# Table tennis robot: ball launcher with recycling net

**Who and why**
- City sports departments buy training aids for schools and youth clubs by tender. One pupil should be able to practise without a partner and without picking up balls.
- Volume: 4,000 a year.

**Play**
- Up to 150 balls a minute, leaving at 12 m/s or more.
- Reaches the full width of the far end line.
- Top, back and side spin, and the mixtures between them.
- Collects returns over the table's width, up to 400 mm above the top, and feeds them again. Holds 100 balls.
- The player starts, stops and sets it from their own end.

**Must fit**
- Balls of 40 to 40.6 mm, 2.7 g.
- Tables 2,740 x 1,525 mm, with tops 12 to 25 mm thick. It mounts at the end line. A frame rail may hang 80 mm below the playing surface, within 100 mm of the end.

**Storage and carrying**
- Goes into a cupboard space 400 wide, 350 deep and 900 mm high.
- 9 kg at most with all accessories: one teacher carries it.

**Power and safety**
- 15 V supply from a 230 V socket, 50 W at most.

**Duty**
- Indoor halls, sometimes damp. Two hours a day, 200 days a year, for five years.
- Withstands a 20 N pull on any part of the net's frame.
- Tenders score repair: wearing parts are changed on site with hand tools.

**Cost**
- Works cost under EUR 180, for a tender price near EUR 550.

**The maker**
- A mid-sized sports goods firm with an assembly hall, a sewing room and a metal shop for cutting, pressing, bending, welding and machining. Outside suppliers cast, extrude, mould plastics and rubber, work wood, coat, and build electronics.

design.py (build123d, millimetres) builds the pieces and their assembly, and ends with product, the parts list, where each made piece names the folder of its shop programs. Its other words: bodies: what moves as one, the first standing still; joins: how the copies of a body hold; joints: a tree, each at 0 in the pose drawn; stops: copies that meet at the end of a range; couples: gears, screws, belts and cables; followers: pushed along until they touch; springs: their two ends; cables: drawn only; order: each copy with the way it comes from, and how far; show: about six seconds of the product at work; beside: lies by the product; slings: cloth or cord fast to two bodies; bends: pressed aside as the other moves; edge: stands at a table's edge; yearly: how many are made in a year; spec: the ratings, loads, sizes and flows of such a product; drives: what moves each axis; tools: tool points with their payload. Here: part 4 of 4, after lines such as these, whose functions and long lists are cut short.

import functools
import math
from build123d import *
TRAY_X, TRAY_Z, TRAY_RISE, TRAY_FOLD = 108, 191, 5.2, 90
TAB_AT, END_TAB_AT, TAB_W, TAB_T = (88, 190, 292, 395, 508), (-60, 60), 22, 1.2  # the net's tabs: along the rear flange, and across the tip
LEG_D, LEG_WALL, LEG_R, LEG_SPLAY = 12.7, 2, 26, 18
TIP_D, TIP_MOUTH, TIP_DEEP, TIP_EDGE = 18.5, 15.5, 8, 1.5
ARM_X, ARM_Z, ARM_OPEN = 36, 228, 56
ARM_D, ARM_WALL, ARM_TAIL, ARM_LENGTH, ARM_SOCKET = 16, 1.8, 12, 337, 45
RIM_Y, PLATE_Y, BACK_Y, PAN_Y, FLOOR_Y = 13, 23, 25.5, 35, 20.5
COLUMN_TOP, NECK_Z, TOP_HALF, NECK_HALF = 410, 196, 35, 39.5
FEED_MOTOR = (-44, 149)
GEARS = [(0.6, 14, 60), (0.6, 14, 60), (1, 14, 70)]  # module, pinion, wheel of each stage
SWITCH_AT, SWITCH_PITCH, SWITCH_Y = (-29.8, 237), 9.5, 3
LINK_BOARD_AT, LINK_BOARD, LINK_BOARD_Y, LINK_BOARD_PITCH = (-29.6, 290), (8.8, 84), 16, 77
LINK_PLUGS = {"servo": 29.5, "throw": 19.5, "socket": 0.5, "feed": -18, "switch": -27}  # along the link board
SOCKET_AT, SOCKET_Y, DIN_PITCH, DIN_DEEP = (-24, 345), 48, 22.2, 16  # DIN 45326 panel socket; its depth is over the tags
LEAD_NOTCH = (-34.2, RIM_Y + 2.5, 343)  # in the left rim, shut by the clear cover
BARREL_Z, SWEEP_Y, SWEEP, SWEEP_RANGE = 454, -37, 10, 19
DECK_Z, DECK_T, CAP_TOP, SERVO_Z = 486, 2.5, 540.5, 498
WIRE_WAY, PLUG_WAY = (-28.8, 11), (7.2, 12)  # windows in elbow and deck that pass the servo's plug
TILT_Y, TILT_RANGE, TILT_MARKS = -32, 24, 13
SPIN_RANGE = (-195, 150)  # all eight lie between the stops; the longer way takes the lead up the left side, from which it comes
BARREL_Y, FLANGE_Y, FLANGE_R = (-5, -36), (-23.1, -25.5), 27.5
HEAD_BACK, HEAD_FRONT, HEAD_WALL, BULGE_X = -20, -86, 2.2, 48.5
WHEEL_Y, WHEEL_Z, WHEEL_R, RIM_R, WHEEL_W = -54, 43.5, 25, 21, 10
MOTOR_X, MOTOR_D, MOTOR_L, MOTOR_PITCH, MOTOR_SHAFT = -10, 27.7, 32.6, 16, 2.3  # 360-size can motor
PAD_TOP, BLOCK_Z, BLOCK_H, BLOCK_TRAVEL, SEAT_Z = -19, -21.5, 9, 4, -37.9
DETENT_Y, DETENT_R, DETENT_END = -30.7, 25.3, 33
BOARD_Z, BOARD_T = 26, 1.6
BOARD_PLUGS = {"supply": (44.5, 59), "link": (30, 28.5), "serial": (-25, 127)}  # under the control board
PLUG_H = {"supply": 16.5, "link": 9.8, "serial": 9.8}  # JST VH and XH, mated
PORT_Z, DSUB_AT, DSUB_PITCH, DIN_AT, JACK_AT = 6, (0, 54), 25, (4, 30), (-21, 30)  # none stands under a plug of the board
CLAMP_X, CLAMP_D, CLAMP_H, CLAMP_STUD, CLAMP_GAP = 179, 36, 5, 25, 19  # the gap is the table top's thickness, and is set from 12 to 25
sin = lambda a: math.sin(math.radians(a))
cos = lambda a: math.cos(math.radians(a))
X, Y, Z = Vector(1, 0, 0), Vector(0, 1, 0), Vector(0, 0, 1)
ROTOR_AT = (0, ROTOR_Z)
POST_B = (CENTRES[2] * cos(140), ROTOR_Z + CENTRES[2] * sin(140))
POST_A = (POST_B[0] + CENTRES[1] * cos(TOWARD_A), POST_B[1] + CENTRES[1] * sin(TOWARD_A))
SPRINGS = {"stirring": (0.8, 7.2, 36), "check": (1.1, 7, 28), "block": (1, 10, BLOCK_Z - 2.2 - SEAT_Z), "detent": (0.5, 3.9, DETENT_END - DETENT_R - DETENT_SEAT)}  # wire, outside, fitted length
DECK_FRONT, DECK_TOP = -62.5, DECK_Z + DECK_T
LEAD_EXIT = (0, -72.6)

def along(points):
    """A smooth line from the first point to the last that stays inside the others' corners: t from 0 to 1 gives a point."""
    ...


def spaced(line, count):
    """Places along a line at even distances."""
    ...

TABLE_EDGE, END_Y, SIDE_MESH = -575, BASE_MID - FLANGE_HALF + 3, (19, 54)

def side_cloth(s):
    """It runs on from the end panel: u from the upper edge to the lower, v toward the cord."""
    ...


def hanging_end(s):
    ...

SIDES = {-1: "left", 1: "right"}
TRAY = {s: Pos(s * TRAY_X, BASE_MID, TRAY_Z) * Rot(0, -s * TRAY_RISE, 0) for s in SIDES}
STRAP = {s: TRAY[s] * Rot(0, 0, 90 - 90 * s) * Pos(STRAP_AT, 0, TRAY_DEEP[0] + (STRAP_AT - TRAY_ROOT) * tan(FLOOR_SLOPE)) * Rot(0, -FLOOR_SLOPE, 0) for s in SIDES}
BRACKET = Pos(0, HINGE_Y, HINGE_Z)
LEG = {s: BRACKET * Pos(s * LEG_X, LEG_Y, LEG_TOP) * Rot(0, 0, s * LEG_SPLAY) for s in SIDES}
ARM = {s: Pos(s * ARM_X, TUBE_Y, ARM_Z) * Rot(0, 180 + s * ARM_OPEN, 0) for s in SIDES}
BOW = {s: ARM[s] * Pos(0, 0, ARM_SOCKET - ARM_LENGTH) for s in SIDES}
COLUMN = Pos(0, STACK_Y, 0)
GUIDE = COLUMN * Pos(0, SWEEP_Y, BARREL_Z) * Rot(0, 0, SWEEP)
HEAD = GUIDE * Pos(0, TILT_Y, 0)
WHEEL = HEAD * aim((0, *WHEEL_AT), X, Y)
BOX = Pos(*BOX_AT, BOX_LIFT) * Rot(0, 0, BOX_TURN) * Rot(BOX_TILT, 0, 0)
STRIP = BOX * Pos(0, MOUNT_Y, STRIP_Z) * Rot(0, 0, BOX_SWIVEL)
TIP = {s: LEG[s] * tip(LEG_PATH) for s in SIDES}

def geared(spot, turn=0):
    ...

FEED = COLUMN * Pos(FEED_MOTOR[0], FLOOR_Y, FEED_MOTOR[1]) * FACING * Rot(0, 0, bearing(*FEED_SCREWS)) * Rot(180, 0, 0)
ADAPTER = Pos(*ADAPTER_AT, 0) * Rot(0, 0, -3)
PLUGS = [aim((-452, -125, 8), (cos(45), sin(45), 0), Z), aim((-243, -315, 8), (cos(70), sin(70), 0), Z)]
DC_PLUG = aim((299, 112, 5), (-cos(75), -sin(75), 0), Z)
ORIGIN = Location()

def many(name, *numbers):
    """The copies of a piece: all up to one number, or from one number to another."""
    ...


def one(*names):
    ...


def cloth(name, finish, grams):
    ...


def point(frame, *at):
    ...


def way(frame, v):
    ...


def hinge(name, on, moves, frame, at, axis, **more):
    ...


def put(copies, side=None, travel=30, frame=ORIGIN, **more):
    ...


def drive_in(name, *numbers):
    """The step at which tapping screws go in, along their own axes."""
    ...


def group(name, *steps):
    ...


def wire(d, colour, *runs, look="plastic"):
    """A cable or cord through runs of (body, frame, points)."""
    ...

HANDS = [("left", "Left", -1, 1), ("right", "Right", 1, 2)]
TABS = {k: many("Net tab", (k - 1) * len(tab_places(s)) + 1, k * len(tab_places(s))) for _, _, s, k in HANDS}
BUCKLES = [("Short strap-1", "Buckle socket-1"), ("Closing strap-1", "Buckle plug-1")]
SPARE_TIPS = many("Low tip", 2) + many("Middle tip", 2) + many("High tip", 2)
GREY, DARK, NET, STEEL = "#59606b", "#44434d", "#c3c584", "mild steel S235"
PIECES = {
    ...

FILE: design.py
    "Foot binding": cloth("binding tape 25 mm, 530 long", GREY, 11), "End binding": cloth("binding tape 25 mm, 200 long", GREY, 4), "Middle binding": cloth("binding tape 25 mm, 340 long", GREY, 7),
    **{f"{hand} {name}": cloth(*entry) for _, hand, *_ in HANDS for name, entry in {
        "rear net": ("knotted netting, mesh 22, twine 1.3", NET, 55), "front net": ("knotted netting, mesh 50, twine 1.6", "black", 21), "side net": ("knotted side netting, mesh 22, twine 1.3", NET, 25),
        "top binding": ("binding tape 18 mm", GREY, 15), "front binding": ("binding tape 22 mm", GREY, 32), "side binding": ("binding tape 25 mm", GREY, 56)}.items()},
}

BODIES = {
    "base": [],  # with the launcher, which lifts out when its two wing nuts are loosened
    **{f"{hand} tray": [f"{Hand} tray-1", *TABS[k], *BUCKLES[k - 1], f"Strap rivet-{k}", f"Foot binding-{k}", f"End binding-{k}"] for hand, Hand, _, k in HANDS},
    **{f"{hand} arm": [f"Net arm-{k}", f"Stop pin-{k}"] for hand, _, _, k in HANDS},
    **{f"{hand} bow": [f"{name}-{k}" for name in ("Net bow", "Snap button", "Tube cap", "Bow sleeve", "Sleeve screw")] for hand, _, _, k in HANDS},
    "table bracket": one("Hinge block", "Table plate") + many("Plate screw", 4),
    **{f"{hand} leg": [f"Leg-{k}", f"Leg tip-{k}", f"Leg screw-{k}"] for hand, _, _, k in HANDS},
    "rotor": one("Main gear", "Rotor", "Rotor screw") + many("Stirring spring", 3),
    "second gear": one("Second gear"), "first gear": one("First gear"), "feed pinion": one("Pinion", "Feed motor shaft"),
    "guide": one("Pivot guide", "Drive pin", "Sweep servo output"),
    "barrel": one("Discharge tube", "Discharge spring", "Pivot screw", "Tilt knob", "Friction washer") + many("Lug insert", 2),
    "head": one("Left shell", "Right shell", "Throw motor", "Motor plate", "Detent spring", "Block spring") + ["Lead grommet-2"] + many("Lock washer", 3, 4) + many("Head screw", 4) + many("Throw motor screw", 2) + many("Mount screw", 2),
    "detent": one("Detent ball"),
    "wheel": one("Throw motor shaft", "Wheel pin", "Throw wheel", "Tyre", "Wheel washer", "Wheel screw"),
    "block": one("Friction block", "Block pad"),
}

JOINS = [
    *[[copy, "Back channel-1", "press"] for copy in many("Gear post", 2) + one("Check spring")],
    *[[copy, "Rotor-1", "press"] for copy in many("Stirring spring", 3)],
    *[[copy, "Discharge tube-1", "press"] for copy in many("Lug insert", 2)],  # all inserts are knurled and pressed in hot
    *[one(*names) + ["press"] for names in (("Pinion", "Feed motor shaft"), ("Wheel pin", "Throw motor shaft"), ("Drive pin", "Sweep servo output"), ("Drive pin", "Pivot guide"), ("Hinge pin", "Front panel"), ("Box insert", "Box back"), ("Clinch nut", "Box bracket"))],
    *[one(*names) + ["glue"] for names in (("Tyre", "Throw wheel"), ("Block pad", "Friction block"), ("Discharge spring", "Discharge tube"), ("Friction washer", "Discharge tube"), ("Display window", "Box front"), ("Cap strap", "Cap"))],
    one("Display", "Control board") + ["solder"], ["Tube cap-3", "Centre tube-1", "press"],
    one("Box arm", "Box bracket") + ["weld"],  # two spot welds in the lap
    *[[*half, "tie"] for half in BUCKLES],  # an eye, sewn round the buckle's bar
]
for hand, Hand, s, k in HANDS:
    rear, front, side = (f"{Hand} {name} net-1" for name in ("rear", "front", "side"))
    JOINS += [[f"{a}-{k}", f"{b}-{k}", "press"] for a, b in (("Tube cap", "Net bow"), ("Leg tip", "Leg"), ("Stop pin", "Net arm"))]
    JOINS += [[f"Ball dam-{k}", panel, "rests"] for panel in one("Front panel", "Rear panel")]
    JOINS += [[tab, f"{binding}-{k}", "sew"] for tab, binding in zip(TABS[k], ["Foot binding"] * len(TAB_AT) + ["End binding"] * len(END_TAB_AT))]
    JOINS += [[f"{Hand} front binding-1", other, "sew"] for other in (front, f"{Hand} top binding-1", f"End binding-{k}")]
    JOINS += [[front, "Centre sleeve-1", "sew"], [front, f"End binding-{k}", "sew"], [side, f"End binding-{k}", "sew"], ["Middle binding-1", f"Foot binding-{k}", "sew"]]
    JOINS += [[f"{Hand} top binding-1", other, "sew"] for other in ("Centre sleeve-1", f"Bow sleeve-{k}")]
    JOINS += [[rear, other, "sew"] for other in ("Centre sleeve-1", "Middle binding-1", f"Foot binding-{k}", f"End binding-{k}", f"{Hand} top binding-1", side)]
    JOINS += [[f"{Hand} side binding-1", other, "sew"] for other in (side, f"{Hand} top binding-1", f"End binding-{k}")]

JOINTS = [
    hinge("feed", "base", "rotor", geared(ROTOR_AT), (0, 0, -PLATE_Y), Z),
    *[hinge(name, "base", name, geared(spot), (0, 0, -PLATE_Y), Z) for name, spot in (("second gear", POST_B), ("first gear", POST_A), ("feed pinion", FEED_MOTOR))],
    hinge("sweep", "base", "guide", GUIDE, (0, 0, 0), Z, range=[-SWEEP_RANGE - SWEEP, SWEEP_RANGE - SWEEP]),
    hinge("tilt", "guide", "barrel", HEAD, (0, 0, 0), -X, range=[-TILT_RANGE, TILT_RANGE], holds_by=one("Friction washer", "Pivot guide")),
    hinge("spin", "barrel", "head", HEAD, (0, FLANGE_Y[0], 0), -Y, range=list(SPIN_RANGE), holds_by=one("Detent ball", "Discharge tube")),  # set by hand; the coiled lead gives from stop to stop
    hinge("throw", "head", "wheel", WHEEL, (0, 0, 0), -Z),
    {"name": "block", "type": "slide", "on": "head", "moves": "block", "at": point(HEAD, 0, WHEEL_Y, BLOCK_Z), "axis": way(HEAD, -Z), "range": [0, BLOCK_TRAVEL]},
    {"name": "detent", "type": "slide", "on": "head", "moves": "detent", "at": point(HEAD, -DETENT_R, DETENT_Y, 0), "axis": way(HEAD, -X), "range": [0, 0.8]},
    hinge("table bracket", "base", "table bracket", BRACKET, (0, 0, 0), -X, range=[0, 180]),
    *[hinge(f"{hand} tray", "base", f"{hand} tray", TRAY[s], (0, 0, 0), -Y * s, range=[0, TRAY_FOLD]) for hand, _, s, _ in HANDS],
    *[hinge(f"{hand} arm", "base", f"{hand} arm", ARM[s], (0, 0, 0), -Y * s, range=[0, ARM_OPEN]) for hand, _, s, _ in HANDS],
    *[{"name": f"{hand} bow", "type": "slide", "on": f"{hand} arm", "moves": f"{hand} bow", "at": point(BOW[s], 0, 0, -ARM_SOCKET / 2), "axis": way(BOW[s], -Z), "range": [0, ARM_SOCKET + 5], "comes_out": True,
       "after": {f"{hand} arm": ARM_OPEN / 2}, "holds_by": "hand"} for hand, _, s, _ in HANDS],  # the arm is lifted, the button pressed, and the bow drawn out to be stood in the hub; let go, it slides back
    *[hinge(f"{hand} leg", "table bracket", f"{hand} leg", LEG[s], (0, 0, 0), Z * s, range=[0, 90 - LEG_SPLAY], holds_by="hand") for hand, _, s, _ in HANDS],  # swung out by hand; then the robot's weight presses their tips under the table
]

ORDER = [
    put("Well-1"),
    put(many("Stud", 2), Y, 30), put(many("Stud nut", 2), -Y, 20),
    group("feed motor", put("Gear cover-1"), put(one("Feed motor", "Feed motor shaft"), -Y, 20), put(many("Lock washer", 2), Y, 10), put(many("Feed motor screw", 2), Y, 10), put("Pinion-1", Y, 15)),
    group("throw motor", put(one("Throw motor", "Throw motor shaft")), put("Motor plate-1", Z, 15, WHEEL), put(many("Lock washer", 3, 4), Z, 10, WHEEL), put(many("Throw motor screw", 2), Z, 10, WHEEL), put("Wheel pin-1", Z, 15, WHEEL)),
    group("wheel", put("Throw wheel-1"), put("Tyre-1", -Z, 15, WHEEL)),
    group("block", put("Friction block-1"), put("Block pad-1", Z, 10), put("Block spring-1", -Z, 10)),
    group("barrel", put("Discharge tube-1"), put("Lug insert-1", -X, 10, HEAD), put("Lug insert-2", X, 10, HEAD), put("Discharge spring-1", Y, 40, HEAD), put("Friction washer-1", X, 5, HEAD)),
    group("head", put("Left shell-1"), put("Detent spring-1", X, 30, HEAD), put("Detent ball-1", X, 30, HEAD), put("@throw motor", X, 50, HEAD), drive_in("Mount screw"),
          put("@wheel", X, 20, HEAD), put("Wheel washer-1", X, 10, HEAD), put("Wheel screw-1", X, 10, HEAD), put("@block", X, 25, HEAD), put("@barrel", X, 35, HEAD), put("Lead grommet-2", X, 10, HEAD), put("Right shell-1", X, 50, HEAD), drive_in("Head screw")),
    group("servo", put(one("Sweep servo", "Sweep servo output")), put("Drive pin-1", -Z, 10)),
    group("launcher", put("Back channel-1"), put(many("Gear post", 2), -Y, 20), *[put(gear, -Y, 25) for gear in one("Main gear", "Second gear", "First gear")],
          put("@feed motor", -Y, 40), drive_in("Gear cover screw"), put("Rotor-1", -Y, 40), drive_in("Rotor screw"), put(many("Stirring spring", 3), -Y, 15),
          put("Check spring-1", -Y, 30), put("Ball switch-1", -Y, 15), drive_in("Switch screw"), put("Link board-1", -Y, 25), drive_in("Link board screw"),
          put("Link socket-1", Y, 20), drive_in("Socket screw", 2), put("Mounting bar-1", Y, 15), drive_in("Bar screw"),
          put("Elbow-1", Z, 30), drive_in("Elbow screw"), drive_in("Elbow floor screw"), put("Pivot guide-1", Z, 70), put("Servo deck-1", Z, 20), put("@servo", Z, 20), drive_in("Servo screw"), put("Cap-1", Z, 55), drive_in("Cap screw"),
          put("Cap strap-1", Y, 10), put("@head", -Y, 30, HEAD), put("Pivot screw-1", -X, 12, HEAD), put("Tilt knob-1", X, 12, HEAD),
          put("Lead grommet-1", -Y, 10), put("Clear cover-1", -Y, 55), drive_in("Cover screw"), put("Scoop-1", -Y, 90), drive_in("Scoop screw")),  # all five plugs go onto the link board before the clear cover shuts it in
    put("@launcher", Z, 220), put(many("Wing nut", 2), -Y, 15),
    *[group(f"{hand} strap", put(buckle), put(webbing, in_place="threaded")) for (hand, *_), (webbing, buckle) in zip(HANDS, BUCKLES)],
    *[group(f"{hand} tray", put(f"{Hand} tray-1"), put(f"@{hand} strap", -Z, 20, STRAP[s]), put(f"Strap rivet-{k}", Z, 12, STRAP[s])) for hand, Hand, s, k in HANDS],
    put("@left tray", -X, 120, TRAY[-1]), put("@right tray", X, 120, TRAY[1]),
    *[group(f"{hand} socket", put(f"Net arm-{k}"), put(f"Stop pin-{k}", X, ARM_D + 2, ARM[s])) for hand, _, s, k in HANDS],
    *[group(f"{hand} arm", put(f"Net bow-{k}"), put(f"Snap button-{k}", Z, ARM_SOCKET + 10, ARM[s]), put(f"@{hand} socket", Z, ARM_SOCKET + 5, ARM[s])) for hand, _, s, k in HANDS],
    group("net frame", put("Hub-1"), put(many("Hub pin", 3), Y, 20), put(["@left arm"], Y, 30), put(["@right arm"], Y, 30), put("Centre tube-1", Y, 30), put("Hub cover-1", Y, 40),
          drive_in("Hub side screw"), drive_in("Hub top screw"), put("Rear panel-1", -Y, 20), drive_in("Hub screw"), drive_in("Tail screw")),
    put("@net frame", Y, 40),
    group("table bracket", put("Hinge block-1"), put("Table plate-1", -Y, 10), drive_in("Plate screw"),
          *[step for _, _, s, k in HANDS for step in (put(f"Leg-{k}", -Z, 40), put(f"Leg tip-{k}", Z, TIP_DEEP + 2, TIP[s]), drive_in("Leg screw", k, k))]),
    put("Front panel-1", -Y, 40), drive_in("Well screw", 2), drive_in("Well screw", 3, 4), drive_in("Tray screw", 2), drive_in("Tray screw", 3, 4),
    put("@table bracket", -Y, 30), put("Hinge pin-1", X, 115), put(many("Ball dam", 2), Z, 200),
    *[put(f"Bow sleeve-{k}", along=f"Net bow-{k}") for k in (1, 2)], put("Centre sleeve-1", along="Centre tube-1"), *[drive_in("Sleeve screw", k, k) for k in (1, 2, 3)], put(many("Tube cap", 3), -Y, 15),
    put(TABS[1] + TABS[2], in_place="threaded"), *[put(binding, in_place="tied") for binding in many("Foot binding", 2) + many("End binding", 2) + one("Middle binding")],
    *[put(f"{Hand} {name}-1", in_place="tied") for name in ("rear net", "top binding", "side binding", "side net", "front binding", "front net") for _, Hand, *_ in HANDS],  # nets, sleeves, bindings and tabs are sewn together on the bench, and hung on as one
    group("board", put("Control board-1"), put("Display-1", Z, 10, BOX)),
    group("box front", put("Box front-1"), put("Display window-1", Z, 5, BOX), put(many("Arrow key", 4) + one("Menu key", "Test key", "Power key", "Start stop key"), -Z, 20, BOX), put("@board", -Z, 20, BOX), drive_in("Board screw")),
    group("bracket", put("Box bracket-1"), put("Box arm-1", -X, 10, STRIP), put("Clinch nut-1", path=[way(STRIP, -Z * 5), way(STRIP, Y * 35)]), put("Clamp screw-1", Z, CLAMP_STUD, STRIP),
          put("Clamp nut-1", path=[way(STRIP, -Z * 13), way(STRIP, Y * 40)])),
    group("control box", put("Box back-1"), put("Box insert-1", -Z, 10, BOX), put(["Link socket-2", "Serial socket-1", "Power jack-1"], -Z, 20, BOX), drive_in("Socket screw", 3, 6), put("Jack nut-1", Z, 15, BOX),
          put("@box front", Z, 20, BOX), drive_in("Box screw"), put("@bracket", -Z, 10, BOX), put("Star knob-1", -Z, 15, BOX)),
    put("@control box", Z, 20), put(one("Power adapter", "Power plug") + many("Link plug", 2) + SPARE_TIPS, Z, 20),
]

LINK_LOOPS = [(-357, -89, 3), (-294, -105, 16), (-270, -181, 12), (-274, -284, 8), (-300, -357, 3), (-293, -392, 3), (-259, -419, 8), (-228, -403, 3), (-213, -318, 3), (-196, -225, 9), (-180, -101, 9), (-197, -45, 3),
              (-229, -87, 3), (-247, -177, 3), (-286, -238, 3), (-317, -302, 3), (-334, -343, 9), (-314, -370, 14), (-278, -385, 14), (-234, -399, 14), (-212, -355, 18), (-239, -255, 22), (-280, -185, 20), (-334, -151, 14),
              (-338, -96, 8), (-293, -59, 3), (-250, -56, 3), (-207, -132, 14), (-235, -188, 3), (-277, -210, 3), (-311, -245, 9), (-337, -318, 14), (-331, -362, 3), (-303, -387, 8), (-267, -351, 3), (-245, -254, 8),
              (-257, -124, 9), (-290, -29, 9), (-327, -18, 3), (-336, -108, 3), (-316, -231, 3), (-337, -318, 3), (-354, -372, 3), (-342, -424, 3), (-301, -424, 3), (-255, -390, 3), (-235, -316, 20), (-242, -177, 14),
              (-234, -80, 9), (-200, -71, 14), (-158, -136, 3), (-144, -222, 3), (-183, -232, 3)]
SUPPLY_LOOPS = [(324, -45, 5), (325, -20, 3)] + [(437 - (112 - k / 2) * cos(30 * k), (112 - k / 2) * sin(30 * k), 3) for k in range(103)]  # 5 m, coiled flat from outside to inside
SUPPLY_LOOPS += [(483, -28, 5), (462, -46, 8), (437, -53, 10), (402, -49, 10), (367, -36, 10), (331, -15, 10), (302, 6, 7), (289, 32, 4)]  # and out again over the coil
COIL_D, COIL_TURNS = 9.6, 56


def on_link_board(plug, pin):
    """Where a core leaves its plug: pin counts from the plug's middle."""
    return (LINK_BOARD_AT[0], LINK_BOARD_Y - BOARD_T - 7, LINK_BOARD_AT[1] + LINK_PLUGS[plug] + 2 * pin)


def under_plug(name):
    """Where the cores leave a plug of the control board."""
    return (*BOARD_PLUGS[name], BOARD_Z - PLUG_H[name])


def aside(step, *points):
    """The same way for the next core."""
    return [tuple(Vector(p) + Vector(step)) for p in points]


def coiled(line, phase):
    """The points of a helix about a line."""
    spots = spaced(line, 40)
    for k in range(6 * COIL_TURNS):
        n, f = divmod((k / 6 + phase) / (COIL_TURNS + 0.2) * 40, 1)
        t = spots[int(n)] + (spots[int(n) + 1] - spots[int(n)]) * f
        side = (line(t + 0.01) - line(t - 0.01)).cross(Z).normalized()
        yield tuple(line(t) + (side * cos(60 * k) + side.cross(line(t + 0.01) - line(t - 0.01)).normalized() * sin(60 * k)) * (COIL_D / 2))


COIL_LINE = along([(-50, 173, 342), (-57, 160, 338), (-57, 125, 334), (-16, 80, 364), point(HEAD, 0, LEAD_EXIT[1] + 8, -56)])
TAG_X = MOTOR_X - MOTOR_L - 2
THROW_TAGS = {-1: [(-44, -55, 30), (TAG_X, WHEEL_Y, WHEEL_Z - 9)], 1: [(-43.8, -62, 34), (-44.2, -62, 47), (TAG_X, WHEEL_Y, WHEEL_Z + 9)]}
SWITCH_TAG = (SWITCH_AT[0] - 5, SWITCH_Y - 3.2, SWITCH_AT[1])
SWITCH_TAGS = {-1: aside(SWITCH_TAG, (0, 2.6, 8), (0, 1, 0.3)), 1: aside(SWITCH_TAG, (0, -2.6, 8), (0, -2.6, 0), (0, -1, -7.7))}  # normally open in the middle; common at the lever's root

# Supply: the adapter gives 15 V, 3.6 A to the control board, through 5 m of lead with cores of 1 mm2 and a fuse of 3.5 A. A converter there makes 5 V, 1 A for the controller, the display and the servo.
# At their limits the three drives take 2 + 1 + 0.25 = 3.25 A of it together. The link cable carries eight wires to the link board in the column; its shield is only a screen:
#   throw motor  15 V, 1.3 A, from bridge U5, which limits it to 2 A; two wires of its own, then the coiled lead
#   feed motor   15 V, 0.4 A, pulsed to 12 V at most by bridge U6, which limits it to 1 A and turns it back if the ball switch tells of a jam; two wires of its own, down the left compartment
#   sweep servo  5 V, 0.6 A, ground, and its pulse from the controller, up the left compartment
#   ball switch  its normally open tag to an input with a pull-up, its common tag to ground
CABLES = [
    wire(4, "grey", ("base", COLUMN, (SOCKET_AT[0] - 3, SOCKET_Y - DIN_DEEP, SOCKET_AT[1]), (-27.8, BACK_Y, SOCKET_AT[1]), (-27.5, 19, SOCKET_AT[1]), (-26.8, 7, 340), (-26.8, 1, 326), (-27, -2, 306), (-28.5, 0, 295),
                     on_link_board("socket", 0))),
    *[wire(1.1, colour, ("base", COLUMN, on_link_board("servo", k), *aside((0, -1.15 * k, 0), (-30.2, 1, 327), (-30.2, 1, 350), (-29, 9, 380), (*WIRE_WAY, 394), (*WIRE_WAY, COLUMN_TOP), (*WIRE_WAY, 440), (-28, 11, DECK_Z - 6),
                                                                           (-27, 9, DECK_TOP + 5), (-19, -4, 500), (-10, -12, 501)))) for k, colour in ((-1, "brown"), (0, "red"), (1, "orange"))],
    *[wire(1.4, colour, ("base", COLUMN, on_link_board("feed", s / 2), *aside((0.75 * s, 0, 0), (-28.6, -1, 268), (-29.5, -8, 252), (-30, -9, 226), (-31, -10, 200), (-38, -17, 176), (-43, -20, 163)),
                         point(COLUMN.inverse() * FEED, 9 * s, 0, -MOTOR_L - 2.4))) for s, colour in ((-1, "blue"), (1, "black"))],
    *[wire(1.1, colour, ("base", COLUMN, on_link_board("switch", s / 2), *aside((0, -0.6 * s, 0), (-31.5, 2, 260), (-34, 0, 253)), *SWITCH_TAGS[s])) for s, colour in ((-1, "yellow"), (1, "black"))],
    *[wire(1.4, "black", ("base", COLUMN, on_link_board("throw", s / 2), *aside((0, -0.7 * s, 0), (-32.8, 3, 314), (-32.8, 4, 328), (-31, 9, 338)),
                          *aside((0, 0, 0.72 * s), *[(LEAD_NOTCH[0] + x, *LEAD_NOTCH[1:]) for x in (2.5, 0, -6)])),
           ("base", ORIGIN, *coiled(COIL_LINE, (s + 1) / 6)),
           ("head", HEAD, *aside((0, -0.72 * s, 0), (*LEAD_EXIT, -46), (*LEAD_EXIT, -38), (-6, -71.4, -34.5), (-19, -71.4, -29), (-26, -70, -19), (-28.5, -68, -5), (-29, -68, 14), (-38, -60, 25)), *THROW_TAGS[s])) for s in SIDES],

    *[wire(1.8, colour, ("base", BOX, *aside((0, 2 * s, 0), (*JACK_AT, PORT_Z + 13)), *aside((0, s, 0), (-17, 34 + s, 22), (-8, 42, 20), (10, 42, 15), (28, 41.5, 12)),
                         *aside((-2 * s, 0, 0), (41, 45, 8), (44.5, 53, 5), (44.5, 58, 6), under_plug("supply")))) for s, colour in ((1, "red"), (-1, "black"))],
    wire(4, "grey", ("base", BOX, (*DIN_AT, PORT_Z + DIN_DEEP), (11, 25, 22), (17, 20, 17), (25, 20.5, 12), (30, 26, 12), under_plug("link"))),
    wire(2, "blue", ("base", BOX, (*DSUB_AT, PORT_Z + 8), (-2, 62, 18), (-8, 90, 14), (-21, 118, 10), (-24.5, 125, 11.5), under_plug("serial"))),
    wire(5, "#c8c8c4", ("base", PLUGS[0], (0, 0, 46), (0, 0, 56)), ("base", ORIGIN, *LINK_LOOPS), ("base", PLUGS[1], (0, 0, 62), (0, 0, 46))),
    wire(5, "black", ("base", ADAPTER, (12, 67, 12), (12, 77, 11)), ("base", ORIGIN, *SUPPLY_LOOPS), ("base", DC_PLUG, (0, 0, 50), (0, 0, 32))),
    *[wire(d, colour, ("base", ORIGIN, *map(tuple, points)), look="fabric") for s in SIDES for d, colour, points in hanging_end(s)],
    *[wire(2.5, "red", ("base", Pos(side_cloth(s)(0.5, 1)), (0, 0, 0), (-4, 0, -22), (-18, 0, -55), (-15, 0, -125), (-5, 0, -160), (6, 0, -125), (1, 0, -55), (-3, -2, -24)), look="fabric") for s in SIDES],  # the loops for the posts of the table's net
]

product = {
    "name": "Table tennis robot (ball launcher with recycling net)",
    "yearly": 4000,
    "pieces": PIECES,
    "bodies": BODIES,
    "joins": JOINS,
    "joints": JOINTS,
    "stops": [
        *[{"joint": "tilt", "at": a, "between": one("Discharge tube", "Pivot guide")} for a in (-TILT_RANGE, TILT_RANGE)],
        *[{"joint": "spin", "at": a, "between": one("Left shell", "Discharge tube")} for a in SPIN_RANGE],
        *[{"joint": "block", "at": a, "between": one("Friction block", "Left shell")} for a in (0, BLOCK_TRAVEL)],
        *[{"joint": "table bracket", "at": a, "between": one("Hinge block", "Front panel")} for a in (0, 180)],
        *[{"joint": f"{hand} tray", "at": a, "between": one(f"{Hand} tray", other)} for hand, Hand, *_ in HANDS for a, other in ((0, "Well"), (TRAY_FOLD, "Front panel"))],
        *[{"joint": f"{hand} arm", "at": a, "between": [f"Net arm-{k}", "Hub-1"]} for hand, _, _, k in HANDS for a in (0, ARM_OPEN)],
        *[{"joint": f"{hand} leg", "at": 0, "between": [f"Leg screw-{k}", "Hinge block-1"]} for hand, _, _, k in HANDS],
        *[{"joint": f"{hand} bow", "at": 0, "between": [f"Net bow-{k}", f"Stop pin-{k}"]} for hand, _, _, k in HANDS],
    ],
    "couples": [{"follows": follows, "drive": drive, "ratio": -b / a, "between": one(*between)} for (_, a, b), follows, drive, between in zip(
        GEARS[::-1], ("second gear", "first gear", "feed pinion"), ("feed", "second gear", "first gear"), (("Second gear", "Main gear"), ("First gear", "Second gear"), ("Pinion", "First gear")))],
    "followers": [{"joint": "detent", "between": one("Detent ball", "Discharge tube"), "toward": -1}],
    "springs": [{"copy": "Block spring-1", "from": ["head", point(HEAD, 0, WHEEL_Y, SEAT_Z)], "to": ["block", point(HEAD, 0, WHEEL_Y, SEAT_Z + SPRINGS["block"][2])]},
                {"copy": "Detent spring-1", "from": ["head", point(HEAD, -DETENT_END, DETENT_Y, 0)], "to": ["detent", point(HEAD, SPRINGS["detent"][2] - DETENT_END, DETENT_Y, 0)]}],
    "slings": [[f"{Hand} {name}-1", "base", f"{hand} {body}"] for hand, Hand, *_ in HANDS
               for name, body in (("rear net", "tray"), ("front net", "tray"), ("front binding", "tray"), ("side net", "tray"), ("side binding", "tray"), ("top binding", "bow"))] + [["Middle binding-1", "left tray", "right tray"]],
    "bends": [one(f"{Hand} front {name}", "Table plate") for _, Hand, *_ in HANDS for name in ("net", "binding")] + [[f"Snap button-{k}", f"Net arm-{k}"] for *_, k in HANDS],
    "drives": [{"joint": "feed", "by": one("Feed motor", "Feed motor shaft"), "rated": 0.4, "peak": 1.2, "speed": 340},  # its peak is what the bridge's 1 A gives
               {"joint": "sweep", "by": one("Sweep servo", "Sweep servo output"), "rated": 0.12, "peak": 0.35, "speed": 260},
               {"joint": "throw", "by": one("Throw motor", "Throw motor shaft"), "rated": 0.01, "peak": 0.016, "speed": 84000}],  # its peak is what the bridge's 2 A give
    "tools": [{"on": "Left shell-1", "at": point(HEAD, 0, HEAD_FRONT - 4, 0), "payload_kg": 0.0027}],
    "cables": CABLES,
    "order": ORDER,
    "show": [{"move": {"feed": 240, "throw": 2160, "sweep": -SWEEP_RANGE - SWEEP}, "seconds": 1.6, "steady": True},
             {"move": {"feed": 480, "throw": 4320, "sweep": SWEEP_RANGE - SWEEP}, "seconds": 1.6, "steady": True},
             {"move": {"tilt": 15, "spin": -90}, "seconds": 1.2},
             {"move": {"feed": 720, "throw": 6480, "sweep": -SWEEP}, "seconds": 1.6, "steady": True}],
    "beside": one("Box back", "Box arm", "Box bracket", "Star knob", "Clamp screw", "Clamp nut", "Clinch nut", "Box insert", "Power adapter", "Power plug") + many("Link plug", 2) + SPARE_TIPS,
    "edge": [0, -1, -TABLE_EDGE],
    "spec": {"grams": 8200, "volts": 15, "watts": 50},
}
